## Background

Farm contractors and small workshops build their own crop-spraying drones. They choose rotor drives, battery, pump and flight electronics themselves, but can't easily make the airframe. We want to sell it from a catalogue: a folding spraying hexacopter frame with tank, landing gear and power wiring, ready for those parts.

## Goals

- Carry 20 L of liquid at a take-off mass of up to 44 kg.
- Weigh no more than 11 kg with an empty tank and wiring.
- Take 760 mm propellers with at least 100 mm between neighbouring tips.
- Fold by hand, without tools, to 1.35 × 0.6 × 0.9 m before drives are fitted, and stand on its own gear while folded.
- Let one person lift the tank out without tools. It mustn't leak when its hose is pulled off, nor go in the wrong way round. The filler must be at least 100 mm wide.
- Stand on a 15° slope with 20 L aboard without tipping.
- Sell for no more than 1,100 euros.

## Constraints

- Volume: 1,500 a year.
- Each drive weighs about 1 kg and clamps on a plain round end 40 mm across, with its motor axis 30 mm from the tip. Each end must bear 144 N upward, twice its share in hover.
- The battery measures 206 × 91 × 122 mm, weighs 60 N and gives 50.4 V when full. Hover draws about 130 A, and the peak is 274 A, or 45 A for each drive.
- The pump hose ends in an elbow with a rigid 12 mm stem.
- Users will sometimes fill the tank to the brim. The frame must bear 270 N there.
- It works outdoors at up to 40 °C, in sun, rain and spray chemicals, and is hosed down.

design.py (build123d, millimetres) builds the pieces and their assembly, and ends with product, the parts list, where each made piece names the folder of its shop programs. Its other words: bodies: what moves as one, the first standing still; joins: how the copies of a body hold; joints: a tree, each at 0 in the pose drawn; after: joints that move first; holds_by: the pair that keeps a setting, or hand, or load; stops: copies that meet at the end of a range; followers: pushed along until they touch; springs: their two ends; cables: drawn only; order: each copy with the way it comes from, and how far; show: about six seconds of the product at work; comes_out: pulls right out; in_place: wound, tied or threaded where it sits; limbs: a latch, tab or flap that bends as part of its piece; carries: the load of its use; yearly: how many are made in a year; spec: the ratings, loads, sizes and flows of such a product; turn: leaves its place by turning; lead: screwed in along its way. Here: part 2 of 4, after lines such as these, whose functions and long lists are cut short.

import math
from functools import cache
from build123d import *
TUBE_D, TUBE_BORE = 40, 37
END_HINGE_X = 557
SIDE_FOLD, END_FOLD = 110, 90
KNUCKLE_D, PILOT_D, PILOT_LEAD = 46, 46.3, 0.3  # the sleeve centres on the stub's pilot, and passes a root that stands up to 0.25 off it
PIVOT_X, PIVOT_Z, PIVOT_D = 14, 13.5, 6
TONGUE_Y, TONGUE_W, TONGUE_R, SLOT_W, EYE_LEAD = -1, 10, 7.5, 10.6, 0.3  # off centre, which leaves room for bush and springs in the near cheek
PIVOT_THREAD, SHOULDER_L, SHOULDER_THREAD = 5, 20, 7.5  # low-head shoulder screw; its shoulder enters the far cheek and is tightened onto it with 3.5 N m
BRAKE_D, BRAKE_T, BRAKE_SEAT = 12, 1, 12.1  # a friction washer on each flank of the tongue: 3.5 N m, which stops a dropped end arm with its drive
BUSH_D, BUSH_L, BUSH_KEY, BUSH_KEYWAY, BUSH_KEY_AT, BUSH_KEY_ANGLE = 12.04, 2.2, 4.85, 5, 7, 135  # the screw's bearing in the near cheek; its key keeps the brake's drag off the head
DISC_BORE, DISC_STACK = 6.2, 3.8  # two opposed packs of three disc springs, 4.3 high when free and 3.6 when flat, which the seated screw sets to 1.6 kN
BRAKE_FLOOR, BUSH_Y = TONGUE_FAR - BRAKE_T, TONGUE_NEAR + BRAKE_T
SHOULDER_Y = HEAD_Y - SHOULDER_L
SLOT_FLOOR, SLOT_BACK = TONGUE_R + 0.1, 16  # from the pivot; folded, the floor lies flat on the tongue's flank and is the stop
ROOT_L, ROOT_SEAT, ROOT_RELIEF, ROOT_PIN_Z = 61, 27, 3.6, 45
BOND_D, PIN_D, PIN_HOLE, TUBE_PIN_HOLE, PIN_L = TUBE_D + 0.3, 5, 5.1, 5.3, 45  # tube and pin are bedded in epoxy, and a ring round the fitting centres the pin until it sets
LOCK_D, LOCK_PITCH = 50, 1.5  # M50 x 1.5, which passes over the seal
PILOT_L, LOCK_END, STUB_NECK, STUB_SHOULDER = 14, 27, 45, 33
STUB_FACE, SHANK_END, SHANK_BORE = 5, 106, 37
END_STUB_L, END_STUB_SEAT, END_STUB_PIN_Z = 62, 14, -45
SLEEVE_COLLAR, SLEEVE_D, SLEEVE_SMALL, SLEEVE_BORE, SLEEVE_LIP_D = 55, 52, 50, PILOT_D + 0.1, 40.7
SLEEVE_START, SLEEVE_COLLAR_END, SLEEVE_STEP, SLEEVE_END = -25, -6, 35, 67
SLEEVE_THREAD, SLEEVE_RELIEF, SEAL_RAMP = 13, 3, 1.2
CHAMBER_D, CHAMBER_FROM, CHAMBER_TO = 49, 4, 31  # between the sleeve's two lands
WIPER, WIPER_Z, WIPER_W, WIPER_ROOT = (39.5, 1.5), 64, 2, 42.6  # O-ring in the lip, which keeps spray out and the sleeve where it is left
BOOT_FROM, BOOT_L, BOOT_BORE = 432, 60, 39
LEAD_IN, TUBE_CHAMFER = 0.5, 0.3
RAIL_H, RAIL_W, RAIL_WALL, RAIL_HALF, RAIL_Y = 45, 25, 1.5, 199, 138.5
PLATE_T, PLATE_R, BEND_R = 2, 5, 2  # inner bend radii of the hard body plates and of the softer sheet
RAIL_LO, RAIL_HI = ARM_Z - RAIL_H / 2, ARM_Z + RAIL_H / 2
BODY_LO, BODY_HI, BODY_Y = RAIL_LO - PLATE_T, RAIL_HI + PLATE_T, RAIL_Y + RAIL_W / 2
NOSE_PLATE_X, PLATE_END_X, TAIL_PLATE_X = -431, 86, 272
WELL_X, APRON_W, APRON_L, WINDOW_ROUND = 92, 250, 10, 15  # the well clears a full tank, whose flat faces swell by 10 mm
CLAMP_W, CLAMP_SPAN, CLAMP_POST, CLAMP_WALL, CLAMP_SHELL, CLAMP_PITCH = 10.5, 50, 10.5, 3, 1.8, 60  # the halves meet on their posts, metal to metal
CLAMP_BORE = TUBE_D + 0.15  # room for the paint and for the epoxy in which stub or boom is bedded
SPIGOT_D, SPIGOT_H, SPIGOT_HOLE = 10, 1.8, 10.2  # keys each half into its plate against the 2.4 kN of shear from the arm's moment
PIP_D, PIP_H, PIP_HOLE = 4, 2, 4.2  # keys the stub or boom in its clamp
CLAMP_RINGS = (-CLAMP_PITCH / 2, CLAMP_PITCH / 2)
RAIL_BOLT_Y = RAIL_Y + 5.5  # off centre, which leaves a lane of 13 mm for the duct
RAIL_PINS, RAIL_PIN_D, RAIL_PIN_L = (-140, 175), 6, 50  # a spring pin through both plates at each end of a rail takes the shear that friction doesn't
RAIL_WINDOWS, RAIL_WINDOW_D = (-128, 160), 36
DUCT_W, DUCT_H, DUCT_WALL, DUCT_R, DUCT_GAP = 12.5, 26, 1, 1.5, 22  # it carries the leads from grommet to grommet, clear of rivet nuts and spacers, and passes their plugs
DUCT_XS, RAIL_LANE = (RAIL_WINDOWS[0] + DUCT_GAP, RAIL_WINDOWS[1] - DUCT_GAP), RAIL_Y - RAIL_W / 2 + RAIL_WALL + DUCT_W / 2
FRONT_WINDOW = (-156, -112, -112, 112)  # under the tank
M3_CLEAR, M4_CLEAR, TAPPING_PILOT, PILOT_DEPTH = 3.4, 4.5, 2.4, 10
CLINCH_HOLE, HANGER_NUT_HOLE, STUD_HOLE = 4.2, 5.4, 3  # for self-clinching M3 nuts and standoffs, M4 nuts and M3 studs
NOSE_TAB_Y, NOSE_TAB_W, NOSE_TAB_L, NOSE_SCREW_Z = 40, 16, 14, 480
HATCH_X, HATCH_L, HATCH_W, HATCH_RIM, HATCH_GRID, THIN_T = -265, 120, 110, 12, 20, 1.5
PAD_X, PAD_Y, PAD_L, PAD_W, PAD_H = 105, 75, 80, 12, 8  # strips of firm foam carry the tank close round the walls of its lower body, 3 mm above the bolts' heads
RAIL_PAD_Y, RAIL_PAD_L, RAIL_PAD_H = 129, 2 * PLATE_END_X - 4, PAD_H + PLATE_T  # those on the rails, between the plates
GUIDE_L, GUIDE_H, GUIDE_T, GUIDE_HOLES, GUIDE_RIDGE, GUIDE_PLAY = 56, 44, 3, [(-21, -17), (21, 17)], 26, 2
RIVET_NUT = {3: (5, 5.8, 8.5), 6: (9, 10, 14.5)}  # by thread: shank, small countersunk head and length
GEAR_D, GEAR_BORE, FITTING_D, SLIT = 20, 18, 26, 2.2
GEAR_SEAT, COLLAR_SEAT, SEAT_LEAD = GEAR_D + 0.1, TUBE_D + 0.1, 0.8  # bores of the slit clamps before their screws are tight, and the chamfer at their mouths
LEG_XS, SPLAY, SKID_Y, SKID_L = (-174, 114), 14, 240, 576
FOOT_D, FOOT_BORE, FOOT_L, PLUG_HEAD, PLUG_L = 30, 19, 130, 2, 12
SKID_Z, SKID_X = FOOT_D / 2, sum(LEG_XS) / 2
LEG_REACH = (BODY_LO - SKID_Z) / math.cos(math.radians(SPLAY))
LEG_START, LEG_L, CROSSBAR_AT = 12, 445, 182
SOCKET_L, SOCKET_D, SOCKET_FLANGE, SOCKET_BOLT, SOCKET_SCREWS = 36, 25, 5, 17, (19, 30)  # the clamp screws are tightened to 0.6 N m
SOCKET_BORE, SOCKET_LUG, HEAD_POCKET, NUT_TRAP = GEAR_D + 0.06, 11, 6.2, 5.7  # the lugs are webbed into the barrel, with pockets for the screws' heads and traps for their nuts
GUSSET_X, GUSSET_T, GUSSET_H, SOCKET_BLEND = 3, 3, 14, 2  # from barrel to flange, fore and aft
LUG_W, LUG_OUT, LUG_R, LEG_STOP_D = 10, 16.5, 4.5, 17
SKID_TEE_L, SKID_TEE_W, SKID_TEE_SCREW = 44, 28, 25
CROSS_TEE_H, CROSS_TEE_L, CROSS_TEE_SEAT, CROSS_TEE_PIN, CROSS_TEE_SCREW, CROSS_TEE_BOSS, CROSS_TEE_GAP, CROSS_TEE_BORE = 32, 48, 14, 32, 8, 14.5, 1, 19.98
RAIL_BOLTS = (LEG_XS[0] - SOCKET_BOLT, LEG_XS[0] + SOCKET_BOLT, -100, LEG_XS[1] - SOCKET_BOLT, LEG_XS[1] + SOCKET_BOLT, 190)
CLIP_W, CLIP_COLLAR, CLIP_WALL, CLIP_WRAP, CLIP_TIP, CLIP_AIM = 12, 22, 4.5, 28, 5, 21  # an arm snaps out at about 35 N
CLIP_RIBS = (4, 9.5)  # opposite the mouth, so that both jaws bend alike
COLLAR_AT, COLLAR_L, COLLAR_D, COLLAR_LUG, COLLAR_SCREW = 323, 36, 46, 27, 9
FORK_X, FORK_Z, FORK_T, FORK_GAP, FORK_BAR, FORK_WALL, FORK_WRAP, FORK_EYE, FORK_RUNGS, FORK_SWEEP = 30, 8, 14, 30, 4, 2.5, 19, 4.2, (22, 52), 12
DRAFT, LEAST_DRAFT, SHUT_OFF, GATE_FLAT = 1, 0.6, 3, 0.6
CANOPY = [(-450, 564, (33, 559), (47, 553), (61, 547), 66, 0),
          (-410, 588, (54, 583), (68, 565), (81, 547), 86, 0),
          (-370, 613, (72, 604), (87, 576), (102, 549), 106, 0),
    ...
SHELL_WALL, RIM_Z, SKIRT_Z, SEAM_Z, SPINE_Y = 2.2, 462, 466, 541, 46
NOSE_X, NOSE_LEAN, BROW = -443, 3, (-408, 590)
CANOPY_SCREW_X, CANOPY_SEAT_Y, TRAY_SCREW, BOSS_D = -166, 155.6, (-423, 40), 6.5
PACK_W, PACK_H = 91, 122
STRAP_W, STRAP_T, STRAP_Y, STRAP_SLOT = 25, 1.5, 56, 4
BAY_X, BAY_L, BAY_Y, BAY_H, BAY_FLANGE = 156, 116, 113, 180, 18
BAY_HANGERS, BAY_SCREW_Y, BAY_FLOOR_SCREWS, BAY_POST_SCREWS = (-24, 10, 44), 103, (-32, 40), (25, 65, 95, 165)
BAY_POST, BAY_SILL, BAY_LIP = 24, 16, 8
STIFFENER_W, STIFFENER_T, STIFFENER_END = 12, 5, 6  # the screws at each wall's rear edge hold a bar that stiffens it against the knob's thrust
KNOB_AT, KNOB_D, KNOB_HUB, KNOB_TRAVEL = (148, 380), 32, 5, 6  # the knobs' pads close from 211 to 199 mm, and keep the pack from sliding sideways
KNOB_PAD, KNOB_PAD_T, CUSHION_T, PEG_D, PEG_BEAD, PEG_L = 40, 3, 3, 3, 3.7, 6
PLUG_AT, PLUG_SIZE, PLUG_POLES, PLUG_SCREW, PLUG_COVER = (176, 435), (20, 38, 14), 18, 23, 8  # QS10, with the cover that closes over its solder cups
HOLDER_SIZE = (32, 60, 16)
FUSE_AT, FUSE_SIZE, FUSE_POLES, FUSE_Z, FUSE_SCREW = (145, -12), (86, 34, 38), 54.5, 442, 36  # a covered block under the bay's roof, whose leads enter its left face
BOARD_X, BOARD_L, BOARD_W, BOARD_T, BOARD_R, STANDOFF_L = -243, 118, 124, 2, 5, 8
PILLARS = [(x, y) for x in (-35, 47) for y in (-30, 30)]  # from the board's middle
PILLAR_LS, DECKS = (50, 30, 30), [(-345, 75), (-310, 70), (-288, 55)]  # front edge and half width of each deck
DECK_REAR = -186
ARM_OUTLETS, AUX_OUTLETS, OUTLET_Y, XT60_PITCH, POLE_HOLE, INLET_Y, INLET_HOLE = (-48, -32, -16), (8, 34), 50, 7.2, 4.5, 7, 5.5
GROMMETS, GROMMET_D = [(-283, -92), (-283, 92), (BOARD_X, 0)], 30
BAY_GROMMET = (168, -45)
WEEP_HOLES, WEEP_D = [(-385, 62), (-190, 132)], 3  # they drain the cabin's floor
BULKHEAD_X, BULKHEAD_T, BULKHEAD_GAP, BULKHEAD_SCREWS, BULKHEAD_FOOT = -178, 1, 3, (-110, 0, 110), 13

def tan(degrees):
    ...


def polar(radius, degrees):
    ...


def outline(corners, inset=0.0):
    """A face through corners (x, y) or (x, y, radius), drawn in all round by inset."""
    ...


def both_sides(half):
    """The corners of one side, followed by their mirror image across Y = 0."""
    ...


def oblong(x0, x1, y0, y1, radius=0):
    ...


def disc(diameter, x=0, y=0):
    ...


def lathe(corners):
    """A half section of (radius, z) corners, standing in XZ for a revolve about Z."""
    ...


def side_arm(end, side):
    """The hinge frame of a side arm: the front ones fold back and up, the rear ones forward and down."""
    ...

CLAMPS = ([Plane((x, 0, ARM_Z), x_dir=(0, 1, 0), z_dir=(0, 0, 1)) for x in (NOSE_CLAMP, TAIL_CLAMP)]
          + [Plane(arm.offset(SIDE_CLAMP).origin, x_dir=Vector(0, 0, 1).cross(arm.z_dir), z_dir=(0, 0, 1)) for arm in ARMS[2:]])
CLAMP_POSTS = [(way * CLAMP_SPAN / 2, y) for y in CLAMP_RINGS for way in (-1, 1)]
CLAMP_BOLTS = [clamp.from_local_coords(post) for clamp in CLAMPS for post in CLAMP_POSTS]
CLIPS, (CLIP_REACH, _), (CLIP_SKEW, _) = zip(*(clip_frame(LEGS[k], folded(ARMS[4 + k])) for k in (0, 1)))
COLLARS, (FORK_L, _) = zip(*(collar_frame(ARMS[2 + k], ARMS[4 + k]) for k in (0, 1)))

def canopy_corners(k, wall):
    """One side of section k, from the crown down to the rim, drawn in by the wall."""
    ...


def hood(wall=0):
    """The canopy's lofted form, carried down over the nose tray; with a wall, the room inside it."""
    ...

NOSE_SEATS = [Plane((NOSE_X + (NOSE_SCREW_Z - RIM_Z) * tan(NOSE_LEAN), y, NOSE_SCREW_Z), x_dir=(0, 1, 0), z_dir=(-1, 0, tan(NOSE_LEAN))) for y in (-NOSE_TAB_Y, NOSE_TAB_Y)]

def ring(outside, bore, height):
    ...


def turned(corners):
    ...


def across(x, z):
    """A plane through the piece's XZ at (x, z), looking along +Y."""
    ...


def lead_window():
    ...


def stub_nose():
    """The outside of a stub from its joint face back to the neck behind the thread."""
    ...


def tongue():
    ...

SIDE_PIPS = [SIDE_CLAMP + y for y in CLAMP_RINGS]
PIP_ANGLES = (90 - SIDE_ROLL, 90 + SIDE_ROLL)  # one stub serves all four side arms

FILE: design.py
@cache
def make_side_stub():
    shank, bore = TUBE_D / 2, SHANK_BORE / 2
    with BuildPart() as stub:
        revolve(lathe(stub_nose() + [(shank, -STUB_SHOULDER), (shank, LEAD_IN - SHANK_END), (shank - LEAD_IN, -SHANK_END), (bore + LEAD_IN, -SHANK_END),
                                     (bore, LEAD_IN - SHANK_END), (bore, -STUB_FACE), (0, -STUB_FACE)]), Axis.Z)
        extrude(lead_window(), amount=STUB_FACE, dir=(0, 0, -1), mode=Mode.SUBTRACT)
        add(tongue())
        for z in SIDE_PIPS:
            for angle in PIP_ANGLES:
                extrude(Plane((0, 0, z), z_dir=polar(1, angle)) * disc(PIP_HOLE), amount=TUBE_D, both=True, mode=Mode.SUBTRACT)
    return stub.part


@cache
def make_end_stub():
    body, bond, bore = KNUCKLE_D / 2, BOND_D / 2, SHANK_BORE / 2
    with BuildPart() as stub:
        revolve(lathe(stub_nose() + [(body, -STUB_SHOULDER), (body, LEAD_IN - END_STUB_L), (body - LEAD_IN, -END_STUB_L), (bond + LEAD_IN, -END_STUB_L),
                                     (bond, LEAD_IN - END_STUB_L), (bond, -END_STUB_SEAT), (bore, -END_STUB_SEAT), (bore, -STUB_FACE), (0, -STUB_FACE)]), Axis.Z)
        extrude(lead_window(), amount=STUB_FACE, dir=(0, 0, -1), mode=Mode.SUBTRACT)
        add(tongue())
        extrude(across(0, END_STUB_PIN_Z) * disc(PIN_HOLE), amount=KNUCKLE_D, both=True, mode=Mode.SUBTRACT)
    return stub.part


def keyed(diameter, key):
    """The outline of the pivot bush, or of its seat."""
    with BuildSketch() as section:
        Circle(diameter / 2)
        SlotCenterPoint(polar(BUSH_KEY_AT / 2, BUSH_KEY_ANGLE), polar(BUSH_KEY_AT, BUSH_KEY_ANGLE), key)
    return section.sketch.face()


@cache
def make_pivot_bush():
    with BuildPart() as bush:
        extrude(keyed(BUSH_D, BUSH_KEY), amount=BUSH_L)
        extrude(disc(PIVOT_D), amount=BUSH_L, mode=Mode.SUBTRACT)
    return bush.part


def root(fold):
    r, bond = KNUCKLE_D / 2, BOND_D / 2
    with BuildPart() as part:
        revolve(lathe([(0, 0), (r, 0), (r, ROOT_L - LEAD_IN), (r - LEAD_IN, ROOT_L), (bond + LEAD_IN, ROOT_L), (bond, ROOT_L - LEAD_IN), (bond, ROOT_SEAT), (0, ROOT_SEAT)]), Axis.Z)
        extrude(lead_window(), amount=ROOT_SEAT, dir=(0, 0, 1), mode=Mode.SUBTRACT)
        floor = Pos(PIVOT_X, 0, PIVOT_Z) * Rot(0, 90 - fold, 0) * Pos(0, 0, SLOT_FLOOR)
        extrude(floor * oblong(-SLOT_BACK, r, TONGUE_Y - SLOT_W / 2, TONGUE_Y + SLOT_W / 2), amount=-ROOT_SEAT, mode=Mode.SUBTRACT)
        extrude(oblong(PIVOT_X, r + 1, -r, r), amount=ROOT_RELIEF, mode=Mode.SUBTRACT)
        pivot = across(PIVOT_X, PIVOT_Z)
        extrude(pivot * disc(PIVOT_THREAD), amount=-r, mode=Mode.SUBTRACT)
        extrude(pivot * disc(PIVOT_D), amount=SHOULDER_Y, mode=Mode.SUBTRACT)
        extrude(pivot * disc(BRAKE_SEAT), amount=BRAKE_FLOOR, mode=Mode.SUBTRACT)
        extrude(pivot * keyed(BRAKE_SEAT, BUSH_KEYWAY), amount=r, mode=Mode.SUBTRACT)
        extrude(across(0, ROOT_PIN_Z) * disc(PIN_HOLE), amount=KNUCKLE_D, both=True, mode=Mode.SUBTRACT)
    return part.part


@cache
def make_side_root():
    return root(SIDE_FOLD)


@cache
def make_end_root():
    return root(END_FOLD)


@cache
def make_lock_sleeve():
    collar, big, small, bore, lip, lock = (d / 2 for d in (SLEEVE_COLLAR, SLEEVE_D, SLEEVE_SMALL, SLEEVE_BORE, SLEEVE_LIP_D, LOCK_D))
    run_out, floor = SLEEVE_START + SLEEVE_THREAD, SLEEVE_START + SLEEVE_THREAD + SLEEVE_RELIEF
    outside = [(collar - LEAD_IN, SLEEVE_START), (collar, SLEEVE_START + LEAD_IN), (collar, SLEEVE_COLLAR_END), (big, SLEEVE_COLLAR_END + collar - big),
               (big, SLEEVE_STEP + small - big), (small, SLEEVE_STEP), (small, SLEEVE_END - 1.5), (small - 1.5, SLEEVE_END)]
    wiper = [(r, WIPER_Z + way * WIPER_W / 2) for r, way in ((lip, 1), (WIPER_ROOT / 2, 1), (WIPER_ROOT / 2, -1), (lip, -1))]
    chamber = [(bore, CHAMBER_TO), (CHAMBER_D / 2, CHAMBER_TO), (CHAMBER_D / 2, CHAMBER_FROM), (bore, CHAMBER_FROM)]
    inside = [(lip, SLEEVE_END), *wiper, (lip, ROOT_L), (bore, ROOT_L), *chamber, (bore, floor + SEAL_RAMP), (bore + SEAL_RAMP / 2, floor),
              (lock + 0.1, floor), (lock + 0.1, run_out), (lock, run_out), (lock, SLEEVE_START)]
    return turned(outside + inside)


def clamp_cores():
    return [Solid.make_cone(M4_CLEAR / 2 + 0.8, M4_CLEAR / 2, RAIL_H / 2, Plane((x, y, 0))) for x, y in CLAMP_POSTS]


@cache
def make_arm_clamp():
    """Half of a tube clamp, with Y on the tube's axis: two rings on four posts, tied by a shell and a spine. Its flat top bears on a body plate, and its spigot stands in it."""
    top, draft = RAIL_H / 2, 2
    with BuildPart() as clamp:
        extrude([oblong(-top - 2, top + 2, y - CLAMP_W / 2, y + CLAMP_W / 2) for y in CLAMP_RINGS], amount=top, taper=draft)
        extrude(Plane.XZ * disc(TUBE_D + 2 * CLAMP_WALL), amount=CLAMP_PITCH, both=True, mode=Mode.INTERSECT)
        extrude(Plane.XZ * (disc(TUBE_D + 2 * CLAMP_SHELL) & oblong(-top, top, 0, top)), amount=CLAMP_PITCH / 2, both=True)
        extrude([oblong(-CLAMP_SPAN / 2, CLAMP_SPAN / 2, y - 2, y + 2) for y in CLAMP_RINGS] + [oblong(-3, 3, *CLAMP_RINGS)], amount=top, taper=draft)
        extrude([disc(CLAMP_POST, *post) for post in CLAMP_POSTS], amount=top, taper=1.5)
        extrude(Plane.XY.offset(top) * disc(SPIGOT_D), amount=-4, taper=-draft)
        extrude(Plane.XY.offset(top) * disc(SPIGOT_D), amount=SPIGOT_H, taper=draft)
        extrude(Plane.XZ * disc(CLAMP_BORE), amount=CLAMP_PITCH, both=True, mode=Mode.SUBTRACT)
        add(clamp_cores(), mode=Mode.SUBTRACT)
        extrude([Plane.XY.offset(TUBE_D / 2 + 0.5) * disc(PIP_D, 0, y) for y in CLAMP_RINGS], amount=PIP_H + 0.5, dir=(0, 0, -1), taper=5)
    return clamp.part


@cache
def make_nose_boot():
    return ring(KNUCKLE_D, BOOT_BORE, BOOT_L)


# Body


RAIL_NUTS = [Plane((x, -RAIL_W / 2, z), z_dir=(0, -1, 0)) for x, z in GUIDE_HOLES] + [Plane((CANOPY_SCREW_X, RAIL_W / 2, 0), z_dir=(0, 1, 0))]


def rivet_nut(d, bored=True):
    """As delivered, without the bulge that setting gives it"""
    shank, head, length = RIVET_NUT[d]
    bore = d / 2 * bored
    return turned([(bore, 0), (head / 2, 0), (shank / 2, (shank - head) / 2), (shank / 2, -length), (bore, -length)])


@cache
def make_side_rail():
    """Drawn as the right rail; turned over, it is the left one."""
    inner = Plane((0, -RAIL_W / 2, 0), x_dir=(1, 0, 0), z_dir=(0, 1, 0))
    box = [(x * RAIL_W / 2, y * RAIL_H / 2) for x, y in ((-1, -1), (1, -1), (1, 1), (-1, 1))]
    with BuildPart() as rail:
        extrude(Plane.YZ * outline(box), amount=RAIL_HALF, both=True)
        extrude(Plane.YZ * outline(box, RAIL_WALL), amount=RAIL_HALF, both=True, mode=Mode.SUBTRACT)
        extrude([disc(d, x, RAIL_BOLT_Y - RAIL_Y) for d, xs in ((M4_CLEAR, RAIL_BOLTS), (RAIL_PIN_D, RAIL_PINS)) for x in xs], amount=RAIL_H, both=True, mode=Mode.SUBTRACT)
        extrude([inner * disc(RAIL_WINDOW_D, x) for x in RAIL_WINDOWS], amount=RAIL_WALL, mode=Mode.SUBTRACT)
        add([seat.location * rivet_nut(3, bored=False) for seat in RAIL_NUTS], mode=Mode.SUBTRACT)
    return rail.part


@cache
def make_rail_duct():
    box = [(x * DUCT_W / 2, y * DUCT_H / 2, DUCT_R) for x, y in ((-1, -1), (1, -1), (1, 1), (-1, 1))]
    with BuildPart() as duct:
        extrude(Plane.YZ.offset(DUCT_XS[0]) * outline(box), amount=DUCT_XS[1] - DUCT_XS[0])
        extrude(Plane.YZ * outline(box, DUCT_WALL), amount=RAIL_HALF, both=True, mode=Mode.SUBTRACT)
    return duct.part


def pad_corners(length):
    return both_sides([(way * length / 2, PAD_W / 2, 2) for way in (1, -1)])


def pad(length, thickness):
    with BuildPart() as strip:
        extrude(outline(pad_corners(length)), amount=thickness)
    return strip.part


@cache
def make_tank_pad():
    return pad(PAD_L, PAD_H)


@cache
def make_rail_pad():
    return pad(RAIL_PAD_L, RAIL_PAD_H)


def flange(at, out, up, width, thickness, length, angle=90, radius=BEND_R):
    """A flange that leaves the sheet's edge at a point on the bend's inner face and folds toward up; length is its straight part."""
    centre = Vector(0, radius)
    arc = lambda r: [centre + polar(r, a - 90) for a in (0, angle / 2, angle)]
    inner, outer, run = arc(radius), arc(radius + thickness), polar(length, angle)
    section = Face(Wire([Edge.make_three_point_arc(*inner), *Wire.make_polygon([inner[2], inner[2] + run, outer[2] + run, outer[2]], close=False).edges(),
                         Edge.make_three_point_arc(*outer[::-1]), Edge.make_line(outer[0], inner[0])]))
    with BuildPart() as part:
        extrude(Plane(at, x_dir=out, z_dir=Vector(out).cross(Vector(up))) * section, amount=width / 2, both=True)
    return part.part


def arm_notch(end):
    """The corners of a body plate's edge behind a side arm's sleeve, from the rail outward."""
    arm = side_arm(end, 1)
    edge, along = arm.offset(-STUB_SHOULDER + 0.5).origin, Vector(0, 0, end).cross(arm.z_dir)
    rail = edge + along * ((end * RAIL_HALF - edge.X) / along.X)
    return [(end * RAIL_HALF, BODY_Y, 0), (rail.X, rail.Y, 0), (*tuple(edge - along * 32)[:2], 3)]


def plate_outline(end, apron):
    """The front (-1) or rear (1) body plate. An apron takes the place of the middle of the edge at the tank's well."""
    edge, rail = WELL_X + (PLATE_R + PLATE_T) * apron, APRON_W / 2 + 2
    half = [(end * edge, rail, 0), (end * PLATE_END_X, rail, 0), (end * PLATE_END_X, BODY_Y, 3)] + arm_notch(end)
    half += [(TAIL_PLATE_X, 112, 8)] if end > 0 else [(-267, 142, 3), (-294, 134, 20), (NOSE_PLATE_X, 66, 4)]
    return outline(both_sides(half))


RAIL_HOLES, RAIL_PIN_HOLES = ([(x, side * RAIL_BOLT_Y) for x in xs for side in (-1, 1)] for xs in (RAIL_BOLTS, RAIL_PINS))


def frame_holes(end):
    holes = [(M4_CLEAR, p.X, p.Y) for p in CLAMP_BOLTS] + [(SPIGOT_HOLE, clamp.origin.X, clamp.origin.Y) for clamp in CLAMPS]
    holes += [(M4_CLEAR, *at) for at in RAIL_HOLES] + [(RAIL_PIN_D, *at) for at in RAIL_PIN_HOLES]
    return [disc(d, x, y) for d, x, y in holes if x * end > 0]


def apron(end):
    return flange((end * (WELL_X + PLATE_R + PLATE_T), 0, 0), (-end, 0, 0), (0, 0, -1), APRON_W, PLATE_T, APRON_L, radius=PLATE_R)


HATCH_SCREWS = [(HATCH_X + x * (HATCH_L - HATCH_RIM) / 2, y * (HATCH_W - HATCH_RIM) / 2) for x in (-1, 1) for y in (-1, 1)]
BULKHEAD_SCREW_X = BULKHEAD_X + BULKHEAD_FOOT - 4.5
HANGERS = [(BAY_X + x, side * BAY_SCREW_Y) for side in (-1, 1) for x in BAY_HANGERS]
FUSE_HOLES = [(FUSE_AT[0] + way * FUSE_SCREW, FUSE_AT[1] + FUSE_SIZE[1] / 2) for way in (-1, 1)]


@cache
def make_front_lower_plate():
    angle, inside = 90 + NOSE_LEAN, NOSE_SEATS[0].offset(-SHELL_WALL)
    centre_z = RAIL_LO + PLATE_R
    bend_x = inside.origin.X + (centre_z - inside.origin.Z) * tan(NOSE_LEAN) + (PLATE_R + PLATE_T) / math.cos(math.radians(NOSE_LEAN))
    with BuildPart() as plate:
        extrude(plate_outline(-1, False), amount=PLATE_T)
        for seat in NOSE_SEATS:
            y = seat.origin.Y
            extrude(oblong(bend_x, NOSE_PLATE_X, y - NOSE_TAB_W / 2, y + NOSE_TAB_W / 2), amount=PLATE_T)
            add(flange((bend_x, y, PLATE_T), (-1, 0, 0), (0, 0, 1), NOSE_TAB_W, PLATE_T, NOSE_TAB_L, angle, PLATE_R))
            extrude(Pos(0, 0, -BODY_LO) * (seat * disc(CLINCH_HOLE)), amount=-6, mode=Mode.SUBTRACT)
        x, y = HATCH_L / 2 - HATCH_RIM, HATCH_W / 2 - HATCH_RIM
        extrude(frame_holes(-1) + [disc(CLINCH_HOLE, *at) for at in HATCH_SCREWS] + [oblong(HATCH_X - x, HATCH_X + x, -y, y, 10)], amount=PLATE_T, mode=Mode.SUBTRACT)
    return plate.part


@cache
def make_front_upper_plate():
    with BuildPart() as plate:
        extrude(plate_outline(-1, True), amount=PLATE_T)
        add(apron(-1))
        holes = [disc(GROMMET_D, *at) for at in GROMMETS] + [disc(CLINCH_HOLE, BOARD_X + x, y) for x, y in PILLARS] + [disc(CLINCH_HOLE, BULKHEAD_SCREW_X, y) for y in BULKHEAD_SCREWS]
        holes += [disc(WEEP_D, *at) for at in both_sides(WEEP_HOLES)]
        extrude(frame_holes(-1) + holes + [oblong(*FRONT_WINDOW, WINDOW_ROUND)], amount=PLATE_T, mode=Mode.SUBTRACT)
    return plate.part


@cache
def make_rear_lower_plate():
    with BuildPart() as plate:
        extrude(plate_outline(1, False), amount=PLATE_T)
        holes = [disc(M4_CLEAR, *at) for at in HANGERS] + [disc(GROMMET_D, *BAY_GROMMET)] + [disc(M3_CLEAR, *at) for at in FUSE_HOLES]
        extrude(frame_holes(1) + holes, amount=PLATE_T, mode=Mode.SUBTRACT)
    return plate.part


@cache
def make_rear_upper_plate():
    with BuildPart() as plate:
        extrude(plate_outline(1, True), amount=PLATE_T)
        add(apron(1))
        extrude(frame_holes(1), amount=PLATE_T, mode=Mode.SUBTRACT)
    return plate.part


@cache
def make_accessory_panel():
    with BuildPart() as panel:
        extrude(oblong(-HATCH_L / 2, HATCH_L / 2, -HATCH_W / 2, HATCH_W / 2, 6), amount=THIN_T)
        with GridLocations(HATCH_GRID, HATCH_GRID, 5, 4), Locations((0, 0, THIN_T)):
            Hole(M3_CLEAR / 2)
        extrude([disc(M3_CLEAR, x - HATCH_X, y) for x, y in HATCH_SCREWS], amount=THIN_T, mode=Mode.SUBTRACT)
    return panel.part


# Battery bay

BAY_MID, BAY_FRONT, BAY_BEND = BODY_LO - BAY_H / 2, BAY_X - BAY_L / 2, BEND_R + THIN_T
BAY_SIDES = [Plane((BAY_X, side * BAY_Y, BAY_MID), x_dir=(side, 0, 0), z_dir=(0, -side, 0)) for side in (-1, 1)]
POST_SCREWS = [(BAY_FRONT + 12, BODY_LO - z) for z in BAY_POST_SCREWS]
STIFFENER_X, STIFFENER_HOLES = (BAY_L - STIFFENER_W) / 2, [z - BAY_MID for _, z in POST_SCREWS]  # from the middle of a wall
STIFFENER_YS = (min(STIFFENER_HOLES) - STIFFENER_END, max(STIFFENER_HOLES) + STIFFENER_END)
FLOOR_SCREWS = [(BAY_X + x, side * BAY_SCREW_Y) for side in (-1, 1) for x in BAY_FLOOR_SCREWS]
BAY_FLOOR_Z = BODY_LO - BAY_H + THIN_T
PLUG_FRAME = Plane((PLUG_AT[0], -BAY_Y, PLUG_AT[1]), x_dir=(1, 0, 0), z_dir=(0, -1, 0))


def plug_section(inset):
    w, h, _ = PLUG_SIZE
    return oblong(inset - w / 2, w / 2 - inset, inset - h / 2, h / 2 - inset, 5 - inset)


def knob_seat(side):
    """On the inside of a bay side, in that piece's own frame."""
    return Plane((side * (KNOB_AT[0] - BAY_X), KNOB_AT[1] - BAY_MID, THIN_T))


def bay_side(side):
    half, spot = BAY_H / 2 - BAY_BEND, lambda x, z: (side * (x - BAY_X), z - BAY_MID)
    with BuildPart() as wall:
        extrude(oblong(-BAY_L / 2, BAY_L / 2, -half, half), amount=THIN_T)
        for way, xs, d in ((1, BAY_HANGERS, HANGER_NUT_HOLE), (-1, BAY_FLOOR_SCREWS, M3_CLEAR)):
            add(flange((0, way * half, THIN_T), (0, way, 0), (0, 0, 1), BAY_L, THIN_T, BAY_FLANGE - BAY_BEND))
            extrude([across(side * x, BAY_Y - BAY_SCREW_Y).offset(way * BAY_H / 2) * disc(d) for x in xs], amount=2, both=True, mode=Mode.SUBTRACT)
        holes = [disc(M3_CLEAR, *spot(*at)) for at in POST_SCREWS] + [disc(M3_CLEAR, side * STIFFENER_X, y) for y in STIFFENER_HOLES]
        if side < 0:
            x, y = spot(*PLUG_AT)
            holes += [Pos(x, y) * plug_section(1.7), disc(M3_CLEAR, x, y - PLUG_SCREW), disc(M3_CLEAR, x, y + PLUG_SCREW)]
        extrude(holes, amount=THIN_T, mode=Mode.SUBTRACT)
        add(knob_seat(side).location * rivet_nut(6, bored=False), mode=Mode.SUBTRACT)
    return wall.part


@cache
def make_left_bay_side():
    return bay_side(-1)


@cache
def make_right_bay_side():
    return bay_side(1)


@cache
def make_bay_stiffener():
    with BuildPart() as bar:
        extrude(oblong(-STIFFENER_W / 2, STIFFENER_W / 2, *STIFFENER_YS), amount=STIFFENER_T)
        extrude([disc(3, 0, y) for y in STIFFENER_HOLES], amount=STIFFENER_T, mode=Mode.SUBTRACT)
    return bar.part


@cache
def make_bay_front():
    """X runs across the bay, Y up and Z toward the tail."""
    half, high = BAY_Y - THIN_T - BAY_BEND, BAY_H / 2 - BAY_BEND - 0.5
    with BuildPart() as front:
        extrude(oblong(-half, half, -high, high), amount=THIN_T)
        extrude(oblong(BAY_POST - half, half - BAY_POST, BAY_SILL - high, high - BAY_SILL, 6), amount=THIN_T, mode=Mode.SUBTRACT)
        for way in (-1, 1):
            add(flange((way * half, 0, THIN_T), (way, 0, 0), (0, 0, 1), 2 * high, THIN_T, BAY_FLANGE - BAY_BEND))
        extrude([Plane.YZ * disc(CLINCH_HOLE, z - BAY_MID, x - BAY_FRONT) for x, z in POST_SCREWS], amount=BAY_Y, both=True, mode=Mode.SUBTRACT)
    return front.part

@cache
def make_bay_floor():
    """Its lip is folded down, out of the pack's way."""
    half, x0, x1 = BAY_Y - BAY_BEND - 0.5, 2 - BAY_L / 2, BAY_L / 2
    with BuildPart() as floor:
        extrude(oblong(x0, x1, -half, half), amount=THIN_T)
        add(flange((x1, 0, 0), (1, 0, 0), (0, 0, -1), 2 * half, THIN_T, BAY_LIP))
        with BuildSketch():
            with GridLocations(32, STRAP_Y, 3, 3):
                SlotOverall(44, 14, rotation=90)
            with GridLocations(PACK_W + STRAP_SLOT - 1, 2 * STRAP_Y, 2, 2):
                SlotCenterToCenter(STRAP_W, STRAP_SLOT, rotation=90)
        extrude(amount=THIN_T, mode=Mode.SUBTRACT)
        extrude([disc(STUD_HOLE, x - BAY_X, y) for x, y in FLOOR_SCREWS], amount=THIN_T, mode=Mode.SUBTRACT)
    return floor.part


@cache
def make_pad_cushion():
    with BuildPart() as cushion:
        extrude(disc(KNOB_PAD), amount=CUSHION_T)
    return cushion.part


def holder_window():
    return Solid.extrude(plug_section(1.35), (0, 0, HOLDER_SIZE[2]))


@cache
def make_plug_holder():
    w, h, depth = HOLDER_SIZE
    plan = [(-w / 2, -h / 2, 5), (w / 2, -h / 2, 5), (w / 2, h / 2, 5), (-w / 2, h / 2, 5)]
    with BuildPart() as holder:
        extrude(outline(plan), amount=depth, taper=2)
        extrude(outline(plan, 2), amount=PLUG_SIZE[2], taper=2, mode=Mode.SUBTRACT)
        bosses = (-PLUG_SCREW, PLUG_SCREW)
        extrude([disc(BOSS_D - 0.5, 0, y) for y in bosses], amount=PLUG_SIZE[2], taper=-DRAFT)
        extrude([disc(TAPPING_PILOT, 0, y) for y in bosses], amount=PILOT_DEPTH, taper=LEAST_DRAFT, mode=Mode.SUBTRACT)
        add(holder_window(), mode=Mode.SUBTRACT)
    return holder.part


# Cabin


def cabin_section(x, inset):
    """One side of the canopy's inside at x, drawn in by inset, from the crown down to the upper plate."""
    k = max(k for k, row in enumerate(CANOPY) if row[0] <= x)
    share = (x - CANOPY[k][0]) / (CANOPY[k + 1][0] - CANOPY[k][0])
    half = [a + (b - a) * share for a, b in zip(canopy_corners(k, SHELL_WALL + inset), canopy_corners(k + 1, SHELL_WALL + inset))]
    foot = half[-2] + (half[-1] - half[-2]) * ((BODY_HI - half[-2].Y) / (half[-1].Y - half[-2].Y))
    return [(round(p.X, 1), round(p.Y - BODY_HI, 1)) for p in half[:-1] + [foot]]


BULKHEAD = Plane((BULKHEAD_X, 0, BODY_HI), x_dir=(0, 1, 0), z_dir=(1, 0, 0))
SEAL_T, SEAL_BAND, SEAL_SQUEEZE = 4, 12, 1.6  # the seals' outer 5 mm are free of glue, and the canopy squeezes them by a third
FLOOR_SEAL_T, FLOOR_SEAL_XS = 8, (*range(-425, -200, 15), BULKHEAD_X - SEAL_T)
FLOOR_SEAL_INSIDE = [(BULKHEAD_X - SEAL_T, 147.7), (-196, 147.7), (-200, 146), (-210, 146), (-216, 127.5), (-255, 127.5), (-260, 121), (-290, 121),
                     (-420, 56), (-420, 30), (-429, 30), (-429, 20), (-420, 20)]  # round the bolts


@cache
def make_bulkhead():
    half, bend = cabin_section(BULKHEAD_X, BULKHEAD_GAP), BEND_R + BULKHEAD_T
    foot = half[-1][0]
    half = [(*c, 6) for c in half[:-1]] + [(foot, bend)]
    with BuildPart() as wall:
        extrude(outline(half + [(-x, *rest) for x, *rest in half[:0:-1]]), amount=BULKHEAD_T)
        add(flange((0, bend, BULKHEAD_T), (0, -1, 0), (0, 0, 1), 2 * foot, BULKHEAD_T, BULKHEAD_FOOT - bend))
        extrude([across(y, BULKHEAD_SCREW_X - BULKHEAD_X) * disc(M3_CLEAR) for y in BULKHEAD_SCREWS], amount=2, both=True, mode=Mode.SUBTRACT)
    return wall.part


def seal_edge(start, way):
    """Where a line from inside the cabin reaches the edge of a seal that isn't squeezed yet."""
    points = [point for point, _ in hood(SHELL_WALL - SEAL_SQUEEZE).find_intersection_points(Axis(start, way))]
    return max(points, key=lambda point: point.dot(Vector(way)))


def seal_corners():
    """Along the canopy's wall, and back along its inner edge."""
    x = BULKHEAD_X - SEAL_T
    wall, inner = [Vector(0, *c) for c in cabin_section(x, 0)], cabin_section(x, SEAL_BAND)
    ways = [a + (b - a) * share for a, b in zip(wall, wall[1:]) for share in (0, 0.15, 0.85)] + wall[-1:]
    outer = [(round(p.Y, 1), round(p.Z - BODY_HI, 1)) for p in (seal_edge((x, 0, BODY_HI), way) for way in ways)]
    inner = [(*c, 6) for c in inner[:1] + inner[2:-1]] + inner[-1:]
    whole = lambda half: [(-y, *rest) for y, *rest in half[:0:-1]] + half
    return whole(outer) + whole(inner)[::-1]


@cache
def make_cabin_seal():
    with BuildPart() as seal:
        extrude(outline(seal_corners()), amount=SEAL_T)
    return seal.part


def floor_seal_corners():
    """Along the tray's and the canopy's wall, and back along its inner edge."""
    top = BODY_HI + FLOOR_SEAL_T
    nose = round(seal_edge((BOARD_X, 0, top), (-1, 0, 0)).X + 0.1, 1)
    return both_sides([(x, round(seal_edge((x, 0, top), (0, 1, 0)).Y, 1)) for x in (nose, *FLOOR_SEAL_XS)] + FLOOR_SEAL_INSIDE)


@cache
def make_floor_seal():
    with BuildPart() as seal:
        extrude(outline(floor_seal_corners()), amount=FLOOR_SEAL_T)
    return seal.part


def deck(level):
    front, half = DECKS[level][0] - BOARD_X, DECKS[level][1]
    rear = DECK_REAR - BOARD_X
    with BuildPart() as part:
        extrude(outline(both_sides([(rear, half, 6), (front + 35, half, 20), (front, half - 16, 6)])), amount=THIN_T)
        with BuildSketch():
            with Locations([(6, side * (half - 9)) for side in (-1, 1)]):
                SlotOverall(40, 6)
        extrude(amount=THIN_T, mode=Mode.SUBTRACT)
        extrude([disc(M3_CLEAR, *at) for at in PILLARS], amount=THIN_T, mode=Mode.SUBTRACT)
    return part.part


@cache
def make_lower_deck():
    return deck(0)


@cache
def make_middle_deck():
    return deck(1)


@cache
def make_upper_deck():
    return deck(2)


OUTLETS = [(x, side * OUTLET_Y) for side in (-1, 1) for x in ARM_OUTLETS]


@cache
def make_distribution_board():
    with BuildPart() as board:
        extrude(oblong(-BOARD_L / 2, BOARD_L / 2, -BOARD_W / 2, BOARD_W / 2, BOARD_R), amount=BOARD_T)
        poles = [disc(POLE_HOLE, x, y + way * XT60_PITCH / 2) for x, y in OUTLETS for way in (-1, 1)] + [disc(INLET_HOLE, 0, way * INLET_Y) for way in (-1, 1)]
        extrude([disc(3.2, *at) for at in PILLARS] + poles, amount=BOARD_T, mode=Mode.SUBTRACT)
    return board.part


# Landing gear: Z runs up the leg, X outward and Y along the skid

SOCKET_TOP = Plane((0, 0, 0), x_dir=(1, 0, -tan(SPLAY)), z_dir=(tan(SPLAY), 0, 1))
SOCKET_BOLT_X = RAIL_BOLT_Y - SKID_Y + (BODY_LO - SKID_Z) * tan(SPLAY)
SOCKET_SEAT = LEG_START + LEG_L - LEG_REACH
CROSSBAR = Plane((0, 0, 0), x_dir=(0, 1, 0), z_dir=(-1, 0, tan(SPLAY)))
TEE_HOLES = [(LUG_OUT, way * CROSS_TEE_SCREW) for way in (-1, 1)] + [(p.X, p.Z) for p in [CROSSBAR.offset(CROSS_TEE_PIN).origin]]


def slit(mouth, inward, across_it, length, both=False):
    """A clamp's slit from the bore's axis outward, narrowing from its mouth as the mould's blade does."""
    half = lambda depth: SLIT / 2 - depth * tan(LEAST_DRAFT)
    side = Plane(Vector(mouth) - Vector(across_it) * (35 * both), x_dir=inward, z_dir=across_it)
    return Solid.extrude(side * outline(both_sides([(-40, half(-40)), (length, half(length))])), side.z_dir * (35 + 35 * both))


def tube_seat(mouth, bore, depth):
    """A slit clamp's bore, from its chamfered mouth inward."""
    r = bore / 2
    return mouth.location * turned([(0, 1), (r + SEAT_LEAD, 1), (r + SEAT_LEAD, 0), (r, -SEAT_LEAD), (r, -depth), (0, -depth)])


SOCKET_MOUTH, COLLAR_MOUTH = (Plane((0, 0, -z), z_dir=(0, 0, -1)) for z in (SOCKET_L, COLLAR_L / 2))
SKID_MOUTHS, CLIP_MOUTH = [Plane((0, way * SKID_TEE_W / 2, 0), z_dir=(0, way, 0)) for way in (1, -1)], Plane.XZ.offset(CLIP_COLLAR / 2)
SKID_TEE_SLIT = slit((0, 0, SKID_TEE_L), (0, 0, -1), (0, 1, 0), SKID_TEE_L, both=True)
SKID_TEE_CORE = Solid.make_cone(LEG_STOP_D / 2, LEG_STOP_D / 2 + LEG_START * tan(DRAFT), LEG_START)
SOCKET_CORE = Solid.make_cone(LEG_STOP_D / 2, LEG_STOP_D / 2 + 0.5, 14, Plane.XY.offset(SOCKET_SEAT))
SOCKET_SLIT = slit(SOCKET_MOUTH.origin, (0, 0, 1), (1, 0, 0), SOCKET_L + 2)
CLIP_SLIT = slit(CLIP_MOUTH.origin, (0, 1, 0), (-1, 0, 0), CLIP_COLLAR)


def socket_pockets(way):
    """What a side slide forms: pockets for the screws' heads toward +Y, traps for their nuts toward -Y."""
    with BuildPart() as pockets:
        for z in SOCKET_SCREWS:
            floor = Plane((LUG_OUT, way * SOCKET_LUG / 2, -z), x_dir=(1, 0, 0), z_dir=(0, way, 0))
            extrude(floor * (disc(HEAD_POCKET) if way > 0 else outline([tuple(polar(NUT_TRAP / math.sqrt(3), a))[:2] for a in range(30, 390, 60)])), amount=10, taper=-SHUT_OFF)
    return pockets.part


def socket_blank(bore):
    """The leg socket as it is cast round the core of its bore."""
    foot, reach, tip, r = Plane.XY.offset(-SOCKET_L), SOCKET_BOLT + 7, Vector(LUG_OUT + LUG_R, SOCKET_LUG / 2), SOCKET_D / 2
    touch = polar(r, math.degrees(math.atan2(tip.Y, tip.X) + math.acos(r / tip.length)))
    nose = outline(both_sides([(touch.X, touch.Y), (tip.X, tip.Y, 1.5)])).edges().filter_by(lambda e: e.center().X > touch.X + 1)
    barrel = Face(Wire([*nose, Edge.make_three_point_arc(touch, (-r, 0), (touch.X, -touch.Y))]))
    under, high = SOCKET_TOP.offset(-SOCKET_FLANGE), -GUSSET_X * tan(SPLAY) - SOCKET_FLANGE
    with BuildPart() as gussets:
        extrude(Plane.YZ * outline(both_sides([(high + 2, reach - 1), (high, reach - 1), (high - GUSSET_H, r - 1)])).rotate(Axis.Z, 90), amount=reach, both=True)
        extrude(Plane.XY.offset(high - GUSSET_H) * oblong(GUSSET_X - GUSSET_T / 2, GUSSET_X + GUSSET_T / 2, -reach, reach), amount=GUSSET_H + 2, taper=-2 * DRAFT, mode=Mode.INTERSECT)
    with BuildPart() as socket:
        extrude(under * disc(4 * reach), amount=2 * SOCKET_FLANGE + 5)
        extrude(foot * barrel, amount=SOCKET_L + 2, dir=(0, 0, 1), taper=-DRAFT)
        fillet(socket.faces().filter_by(under).sort_by(Axis(under.origin, under.z_dir))[0].inner_wires()[0].edges(), SOCKET_BLEND)
        split(bisect_by=SOCKET_TOP, keep=Keep.BOTTOM)
        extrude(foot * outline(both_sides([(-r - 1, 12, 5), (-1, reach, 6), (tip.X + 1, reach, 6)])), amount=SOCKET_L + 10, taper=-DRAFT, mode=Mode.INTERSECT)
        add(gussets.part)
        add([bore, SOCKET_CORE, SOCKET_SLIT, socket_pockets(1), socket_pockets(-1)], mode=Mode.SUBTRACT)
    return socket.part


SOCKET_BOLTS = [SOCKET_TOP.location * Pos(SOCKET_BOLT_X, way * SOCKET_BOLT) for way in (-1, 1)]


@cache
def make_leg_socket():
    with BuildPart() as socket:
        add(socket_blank(tube_seat(SOCKET_MOUTH, SOCKET_BORE, SOCKET_L + SOCKET_SEAT)))
        extrude([across(LUG_OUT, -z) * disc(M3_CLEAR) for z in SOCKET_SCREWS], amount=SOCKET_LUG, both=True, mode=Mode.SUBTRACT)
        extrude([bolt * disc(M4_CLEAR) for bolt in SOCKET_BOLTS], amount=-SOCKET_FLANGE - 1, mode=Mode.SUBTRACT)
    return socket.part


@cache
def make_skid_tee():
    tip = LUG_OUT + LUG_R
    ear = [(11, 14), (tip, SKID_TEE_SCREW - 5, 4), (tip, SKID_TEE_SCREW + 5, 4), (11, SKID_TEE_SCREW + 13)]
    ears = ear + [(-x, *rest) for x, *rest in ear[::-1]]
    with BuildPart() as tee:
        extrude(Plane.XZ * disc(FITTING_D), amount=SKID_TEE_W / 2, both=True)
        extrude(disc(SOCKET_D), amount=SKID_TEE_L)
        extrude(Plane.YZ * outline(ears), amount=LUG_W / 2, both=True, taper=2)
        add([tube_seat(mouth, GEAR_SEAT, SKID_TEE_W / 2) for mouth in SKID_MOUTHS], mode=Mode.SUBTRACT)
        add(tube_seat(Plane.XY.offset(SKID_TEE_L), GEAR_SEAT, SKID_TEE_L - LEG_START), mode=Mode.SUBTRACT)
        add(SKID_TEE_CORE, mode=Mode.SUBTRACT)
        add(SKID_TEE_SLIT, mode=Mode.SUBTRACT)
        extrude([Plane.YZ * disc(M3_CLEAR, way * LUG_OUT, SKID_TEE_SCREW) for way in (-1, 1)], amount=LUG_W, both=True, mode=Mode.SUBTRACT)
    return tee.part


@cache
def make_tee_left_half():
    """One half of the tee that joins a crossbar to a leg."""
    high, pin, joint = CROSS_TEE_H / 2, CROSSBAR.offset(CROSS_TEE_PIN).origin, Plane.XZ.offset(CROSS_TEE_GAP / 2)
    ends = [CROSSBAR.from_local_coords((0, way * FITTING_D, CROSS_TEE_L)) for way in (1, -1)]
    side = [(LUG_OUT + 10, -high), (LUG_OUT + 10, high), (-FITTING_D / 2, high), *((p.X, p.Z) for p in sorted(ends, key=lambda p: -p.Z)), (-FITTING_D / 2, -high)]
    with BuildPart() as half:
        extrude(disc(FITTING_D), amount=high + 1, both=True)
        extrude(CROSSBAR * disc(SOCKET_D), amount=CROSS_TEE_L + 1)
        extrude(Plane.XZ * outline([(8, 1 - high), (LUG_OUT + LUG_R, 1 - high, 4), (LUG_OUT + LUG_R, high - 1, 4), (8, high - 1)]), amount=LUG_W / 2, taper=2)
        extrude(Plane.XZ * disc(9, pin.X, pin.Z), amount=CROSS_TEE_BOSS, taper=2)
        loft([joint.offset(y) * outline(side, y * tan(DRAFT)) for y in (0, FITTING_D)], ruled=True, mode=Mode.INTERSECT)
        extrude(disc(GEAR_D), amount=CROSS_TEE_H, both=True, mode=Mode.SUBTRACT)
        extrude(CROSSBAR * disc(CROSS_TEE_BORE), amount=CROSS_TEE_L + 2, mode=Mode.SUBTRACT)
        extrude([Plane.XZ * disc(M3_CLEAR, *at) for at in TEE_HOLES], amount=FITTING_D, mode=Mode.SUBTRACT)
    return half.part


@cache
def make_tee_right_half():
    with BuildPart() as half:
        add(mirror(make_tee_left_half(), Plane.XZ, mode=Mode.PRIVATE))
    return half.part


def jaws(bore, width, wall, wrap, skew=0, aim=0):
    """A C that snaps over an arm tube, open toward -aim, with flared tips. For a tube that lies askew it widens along Y toward both faces, and keeps its full wall at the back."""
    a, back, flare = 90 - wrap, 180 + aim, 30

    def section(z):
        draft, relief = abs(z) * tan(DRAFT), abs(z) * tan(skew)
        inner, outer = bore / 2 + draft + relief, bore / 2 + wall - draft
        seat = lambda turn: polar(inner - relief * (1 - abs(polar(1, turn - aim).Y)), turn)
        half, throat = (outer - inner) / 2, polar((outer + inner) / 2, a)
        tip = throat + polar(CLIP_TIP, flare)
        lead = [[throat + polar(half, turn) for turn in (a - 180, (a + flare - 270) / 2, flare - 90)], [throat + polar(half, flare - 90), tip + polar(half, flare - 90)],
                [tip + polar(half, flare + turn) for turn in (-90, 0, 90)], [tip + polar(half, flare + 90), polar(outer, a - 2)]]
        runs = [[polar(inner, -a), seat((back + 360 - a) / 2), seat(back)], [seat(back), seat((back + a) / 2), polar(inner, a)], *lead, [polar(outer, turn) for turn in (a - 2, 180, 2 - a)]]
        runs += [[Vector(p.X, -p.Y) for p in run[::-1]] for run in lead[::-1]]
        return Pos(0, 0, z) * Rot(0, 0, -aim) * Face(Wire([Edge.make_three_point_arc(*run) if len(run) == 3 else Edge.make_line(*run) for run in runs]))

    with BuildPart() as part:
        loft([section(z) for z in (-width / 2, 0, width / 2)], ruled=True)
    return part.part


CLIP_BORE = TUBE_D / math.cos(math.radians(CLIP_SKEW)) + 0.1


@cache
def make_leg_clip():
    """Y runs up the leg, X from the leg to the folded arm."""
    lug, back = LUG_OUT + LUG_R, lambda y: CLIP_REACH - math.sqrt((CLIP_BORE / 2 + 2) ** 2 - y ** 2)
    with BuildPart() as clip:
        add(Pos(CLIP_REACH, 0) * jaws(CLIP_BORE, CLIP_W, CLIP_WALL, CLIP_WRAP, CLIP_SKEW, CLIP_AIM))
        extrude([oblong(8, back(y), y - 1.5, y + 1.5) for y in CLIP_RIBS], amount=CLIP_W / 2 - 1, both=True, taper=DRAFT)
        extrude(Plane.XZ * disc(FITTING_D), amount=CLIP_COLLAR, both=True)
        extrude(outline([(-8, -9), (-lug, -7, 4), (-lug, 7, 4), (-8, 9)]), amount=LUG_W / 2, both=True, taper=2)
        extrude(oblong(-30, 15, CLIP_COLLAR / 2, 30), amount=FITTING_D, both=True, taper=-DRAFT, mode=Mode.SUBTRACT)
        extrude(oblong(-30, 15, -30, -CLIP_COLLAR / 2), amount=FITTING_D, both=True, taper=-DRAFT, mode=Mode.SUBTRACT)
        add(tube_seat(CLIP_MOUTH, GEAR_SEAT, CLIP_COLLAR), mode=Mode.SUBTRACT)
        add(CLIP_SLIT, mode=Mode.SUBTRACT)
        extrude(disc(M3_CLEAR, -LUG_OUT), amount=LUG_W, both=True, mode=Mode.SUBTRACT)
    return clip.part


@cache
def make_foot_sleeve():
    r, bore = FOOT_D / 2, FOOT_BORE / 2
    return turned([(bore, 0), (r, 0, 2), (r, FOOT_L, 3), (bore, FOOT_L)])


COLLAR_WALL = FORK_Z + FORK_T / 2  # the wall that stops the fork when it is swung out
collar_lug = lambda z: LUG_W / 2 - (COLLAR_WALL - z) * tan(LEAST_DRAFT)


@cache
def make_arm_collar():
    """Z runs out along the arm, X toward the fork."""
    half, wall, wide, top = COLLAR_L / 2, Plane.XY.offset(COLLAR_WALL), FORK_GAP / 2 + FORK_BAR, FORK_X + 9
    lugs = oblong(-COLLAR_LUG - LUG_R, -TUBE_D / 2 + 2, -LUG_W / 2, LUG_W / 2, 1)
    with BuildPart() as collar:
        extrude([wall * oblong(10, top, way * (FORK_GAP / 2 - 4), way * FORK_GAP / 2) for way in (-1, 1)], amount=COLLAR_WALL + half, dir=(0, 0, -1), taper=LEAST_DRAFT)
        extrude(Plane.XZ * outline([(0, 2 - half), (18, 2 - half), (top - 1, 1, 6), (top, COLLAR_WALL), (0, COLLAR_WALL)]), amount=wide, both=True, mode=Mode.INTERSECT)
        extrude(wall * outline(both_sides([(10, wide), (top, wide, 3)])), amount=half - COLLAR_WALL)
        for section in (disc(COLLAR_D), lugs):
            extrude(wall * section, amount=half - COLLAR_WALL)
            extrude(wall * section, amount=COLLAR_WALL + half, dir=(0, 0, -1), taper=LEAST_DRAFT)
        add(tube_seat(COLLAR_MOUTH, COLLAR_SEAT, COLLAR_L), mode=Mode.SUBTRACT)
        add(slit((0, 0, -half), (0, 0, 1), (-1, 0, 0), COLLAR_L), mode=Mode.SUBTRACT)
        extrude([across(-COLLAR_LUG, way * COLLAR_SCREW) * disc(M3_CLEAR) for way in (-1, 1)], amount=LUG_W, both=True, mode=Mode.SUBTRACT)
        extrude(across(FORK_X, FORK_Z) * disc(FORK_EYE), amount=wide, both=True, mode=Mode.SUBTRACT)
    return collar.part


@cache
def make_arm_fork():
    """X runs from its pivot to its jaws."""
    reach, inner, high = FORK_L, FORK_GAP / 2, FORK_T / 2
    with BuildPart() as fork:
        bars = [oblong(GATE_FLAT - high, reach - 13, way * inner, way * (inner + FORK_BAR)) for way in (-1, 1)]
        extrude(bars + [oblong(x - 2, x + 2, -inner - 2, inner + 2) for x in FORK_RUNGS], amount=high, both=True, taper=LEAST_DRAFT)
        extrude(Pos(reach, 0) * disc(TUBE_D + 3), amount=FORK_T, both=True, mode=Mode.SUBTRACT)
        add(Pos(reach, 0) * jaws(TUBE_D + 1, FORK_T, FORK_WALL, FORK_WRAP))
        extrude(Plane.XZ * outline([(-high, -high, high), (200, -high), (200, high), (-high, high, high)]), amount=40, both=True, mode=Mode.INTERSECT)
        extrude(across(0, 0) * disc(FORK_EYE), amount=30, both=True, mode=Mode.SUBTRACT)
    return fork.part


# Bought parts


def carbon_tube(outside, bore, length, holes=()):
    """Roll-wrapped tube, delivered cut, chamfered and drilled; holes are (z, diameter, direction) and pass both walls."""
    with BuildPart() as tube:
        add(ring(outside, bore, length))
        chamfer(tube.edges().filter_by(GeomType.CIRCLE).group_by(SortBy.RADIUS)[-1], TUBE_CHAMFER)
        for z, d, way in holes:
            extrude(Plane((0, 0, z), z_dir=way) * disc(d), amount=outside, both=True, mode=Mode.SUBTRACT)
    return tube.part


def arm_tube(reach):
    return carbon_tube(TUBE_D, TUBE_BORE, reach - ROOT_SEAT, [(ROOT_PIN_Z - ROOT_SEAT, TUBE_PIN_HOLE, (0, 1, 0))])


def boom(start, clamp):
    pips = [(abs(clamp) + y - start, PIP_HOLE, (1, 0, 0)) for y in CLAMP_RINGS]
    return carbon_tube(TUBE_D, TUBE_BORE, END_HINGE_X - END_STUB_SEAT - start, pips + [(END_HINGE_X + END_STUB_PIN_Z - start, TUBE_PIN_HOLE, (0, 1, 0))])


CROSSBAR_L = 2 * (SKID_Y - CROSSBAR_AT * math.sin(math.radians(SPLAY)) - CROSS_TEE_SEAT)


def crossbar():
    inset = CROSS_TEE_PIN - CROSS_TEE_SEAT
    return carbon_tube(GEAR_D, GEAR_BORE, CROSSBAR_L, [(z, M3_CLEAR, (1, 0, 0)) for z in (inset, CROSSBAR_L - inset)])


def screw(d, length, head, key, shank=None):
    """Head: its outline above the bearing face, from the rim up to the axis; key: the socket across flats."""
    tip = d * 0.12
    with BuildPart() as part:
        revolve(lathe([(0, -length), (d / 2 - tip, -length), (d / 2, tip - length), *(shank or [(d / 2, 0)]), *head]), Axis.Z)
        with BuildSketch(Plane.XY.offset(head[-1][1])):
            RegularPolygon(key / 2, 6, major_radius=False)
        extrude(amount=-0.55 * head[-1][1], mode=Mode.SUBTRACT)
    return part.part


def cap_screw(d, length):
    r = {3: 2.75, 4: 3.5}[d]
    return screw(d, length, [(r, 0), (r, 0.9 * d), (r - 0.1 * d, d), (0, d)], {3: 2.5, 4: 3}[d])


def button_screw(d, length):
    r, high = 0.95 * d, 0.55 * d
    return screw(d, length, [(r, 0), (r, 0.15 * high), (0.9 * r, 0.4 * high), (0.41 * r, high), (0, high)], {3: 2, 4: 2.5}[d])


def shoulder_screw():
    r = PIVOT_D / 2 - 0.02
    return screw(PIVOT_THREAD, SHOULDER_L + SHOULDER_THREAD, [(5, 0), (5, 1.9), (4.4, 2.5), (0, 2.5)], 3, [(PIVOT_THREAD / 2, -SHOULDER_L), (r, -SHOULDER_L), (r, 0)])


def disc_springs():
    """Drawn as one flat ring of their fitted height"""
    return ring(BRAKE_D, DISC_BORE, DISC_STACK)


def tapping_screw():
    with BuildPart() as part:
        revolve(lathe([(0, -9.5), (0.3, -9.5), (1.45, -7.2), (1.45, 0), (2.75, 0), (2.75, 1.4), (1.8, 2.4), (0, 2.4)]), Axis.Z)
        extrude([Pos(0, 0, 1.2) * bar for bar in (oblong(-1.4, 1.4, -0.3, 0.3), oblong(-0.3, 0.3, -1.4, 1.4))], amount=2, mode=Mode.SUBTRACT)
    return part.part


def locknut(d):
    flats = {3: 5.5, 4: 7}[d]
    with BuildPart() as nut:
        with BuildSketch():
            RegularPolygon(flats / 2, 6, major_radius=False)
        extrude(amount=0.8 * d)
        revolve(lathe([(0, 0.8 * d), (0.475 * flats, 0.8 * d), (0.4 * flats, d + 1), (0, d + 1)]), Axis.Z)
        extrude(disc(d), amount=d + 1, mode=Mode.SUBTRACT)
    return nut.part


def clinch_nut(d):
    shank, body, high = {3: (CLINCH_HOLE, 6.3, 1.5), 4: (HANGER_NUT_HOLE, 7.9, 2)}[d]
    return turned([(d / 2, -0.9), (shank / 2, -0.9), (shank / 2, 0), (body / 2, 0), (body / 2, high), (d / 2, high)])


def clinch_stud():
    return turned([(0, 0), (STUD_HOLE / 2, 0), (STUD_HOLE / 2, 7.64), (1.15, 8), (0, 8)])


def o_ring(bore, cord):
    with BuildPart() as seal:
        Torus((bore + cord) / 2, cord / 2)
    return seal.part


def pillar(length):
    with BuildPart() as part:
        with BuildSketch():
            RegularPolygon(2.75, 6, major_radius=False)
        extrude(amount=length)
        extrude(disc(3), amount=-6)
        extrude(Plane.XY.offset(length) * disc(3), amount=-8, mode=Mode.SUBTRACT)
    return part.part


def grommet(hole, sheet):
    """The slit membrane that closes round the leads and grips them is left out"""
    r, bore, lip = hole / 2, hole / 2 - 3, 1.2
    return turned([(bore, -lip, 1), (r + lip, -lip, 1), (r + lip, 0), (r, 0), (r, sheet), (r + 3, sheet), (r + 3, sheet + 2, 1.5), (bore, sheet + 2, 1)])


KNOB_STUD = RIVET_NUT[6][2] + KNOB_TRAVEL


def peg(play):
    """The split peg by which a pad swivels in the end of a knob's stud; with play, its socket."""
    r, bead = (PEG_D + play) / 2, (PEG_BEAD + play) / 2
    return turned([(0, 0), (r, 0), (r, PEG_L - 2 - play), (bead, PEG_L - 2 - play), (bead, PEG_L - 1), (r - 0.3, PEG_L + play), (0, PEG_L + play)])


def star_knob():
    """With an M6 stud; its origin is on the face of its hub."""
    with BuildPart() as knob:
        with BuildSketch(Plane.XY.offset(KNOB_HUB)):
            Circle(KNOB_D / 2)
            with PolarLocations(KNOB_D / 2 + 2.5, 7):
                Circle(5.5, mode=Mode.SUBTRACT)
        extrude(amount=10)
        extrude(disc(14), amount=KNOB_HUB)
        extrude(disc(6), amount=-KNOB_STUD)
        add(Pos(0, 0, -KNOB_STUD) * peg(0.1), mode=Mode.SUBTRACT)
    return knob.part


def knob_pad():
    with BuildPart() as pad:
        extrude(disc(KNOB_PAD), amount=-KNOB_PAD_T)
        add(peg(0))
        extrude(Pos(0, 0, 0.5) * oblong(-0.45, 0.45, -PEG_BEAD, PEG_BEAD), amount=PEG_L, mode=Mode.SUBTRACT)
    return pad.part


def battery_strap():
    """Drawn closed round the pack and the floor, without its buckle"""
    x, top = PACK_W / 2, THIN_T + PACK_H
    loop = [(-x, 0, 0.5), (x, 0, 0.5), (x, top, 5), (-x, top, 5)]
    with BuildPart() as strap:
        extrude(Plane.XZ * outline(loop, -STRAP_T), amount=STRAP_W / 2, both=True)
        extrude(Plane.XZ * outline(loop), amount=STRAP_W / 2, both=True, mode=Mode.SUBTRACT)
    return strap.part


def battery_plug():
    depth, poles = PLUG_SIZE[2], (-PLUG_POLES / 2, PLUG_POLES / 2)
    with BuildPart() as plug:
        extrude(plug_section(0), amount=depth)
        extrude(plug_section(1.5), amount=depth + 3)
        extrude(plug_section(2), amount=-PLUG_COVER)
        extrude([Pos(0, 0, depth + 3) * disc(10, 0, y) for y in poles], amount=-14, mode=Mode.SUBTRACT)
    return plug.part


def main_fuse():
    """Drawn as its closed block, which hangs by two screws; its origin lies in its top, at the edge where the leads enter"""
    length, width, height = FUSE_SIZE
    with BuildPart() as fuse:
        extrude(oblong(-length / 2, length / 2, 0, width, 3), amount=-height)
        extrude([disc(TAPPING_PILOT, way * FUSE_SCREW, width / 2) for way in (-1, 1)], amount=-PILOT_DEPTH, mode=Mode.SUBTRACT)
    return fuse.part


XT60 = [(4, 7.8, 0.5), (-4, 7.8, 0.5), (-4, -5), (-1.5, -7.8), (1.5, -7.8), (4, -5)]  # keyed by two cut corners at the minus pole
XT60_POLES, XT60_BODY, XT60_NOSE, XT60_PLUG, SERVO_PLUG = (-XT60_PITCH / 2, XT60_PITCH / 2), 8, 7, 16, 14


def xt60_socket():
    """The female half, whose contacts lie hidden in its nose."""
    with BuildPart() as socket:
        extrude(outline(XT60), amount=XT60_BODY)
        extrude(outline(XT60, 0.9), amount=XT60_BODY + XT60_NOSE)
        extrude([disc(4.3, 0, y) for y in XT60_POLES], amount=-4)
    return socket.part


def xt60_plug():
    with BuildPart() as plug:
        extrude(outline(XT60), amount=XT60_PLUG)
        extrude(outline(XT60, 0.92), amount=XT60_NOSE, mode=Mode.SUBTRACT)
        extrude([Pos(0, 0, XT60_PLUG) * disc(4.3, 0, y) for y in XT60_POLES], amount=3)
    return plug.part


def servo_plug():
    """Three poles, keyed by two cut corners."""
    with BuildPart() as plug:
        extrude(outline(both_sides([(1.3, 3.9), (-0.5, 3.9), (-1.3, 3.1)])), amount=SERVO_PLUG)
    return plug.part
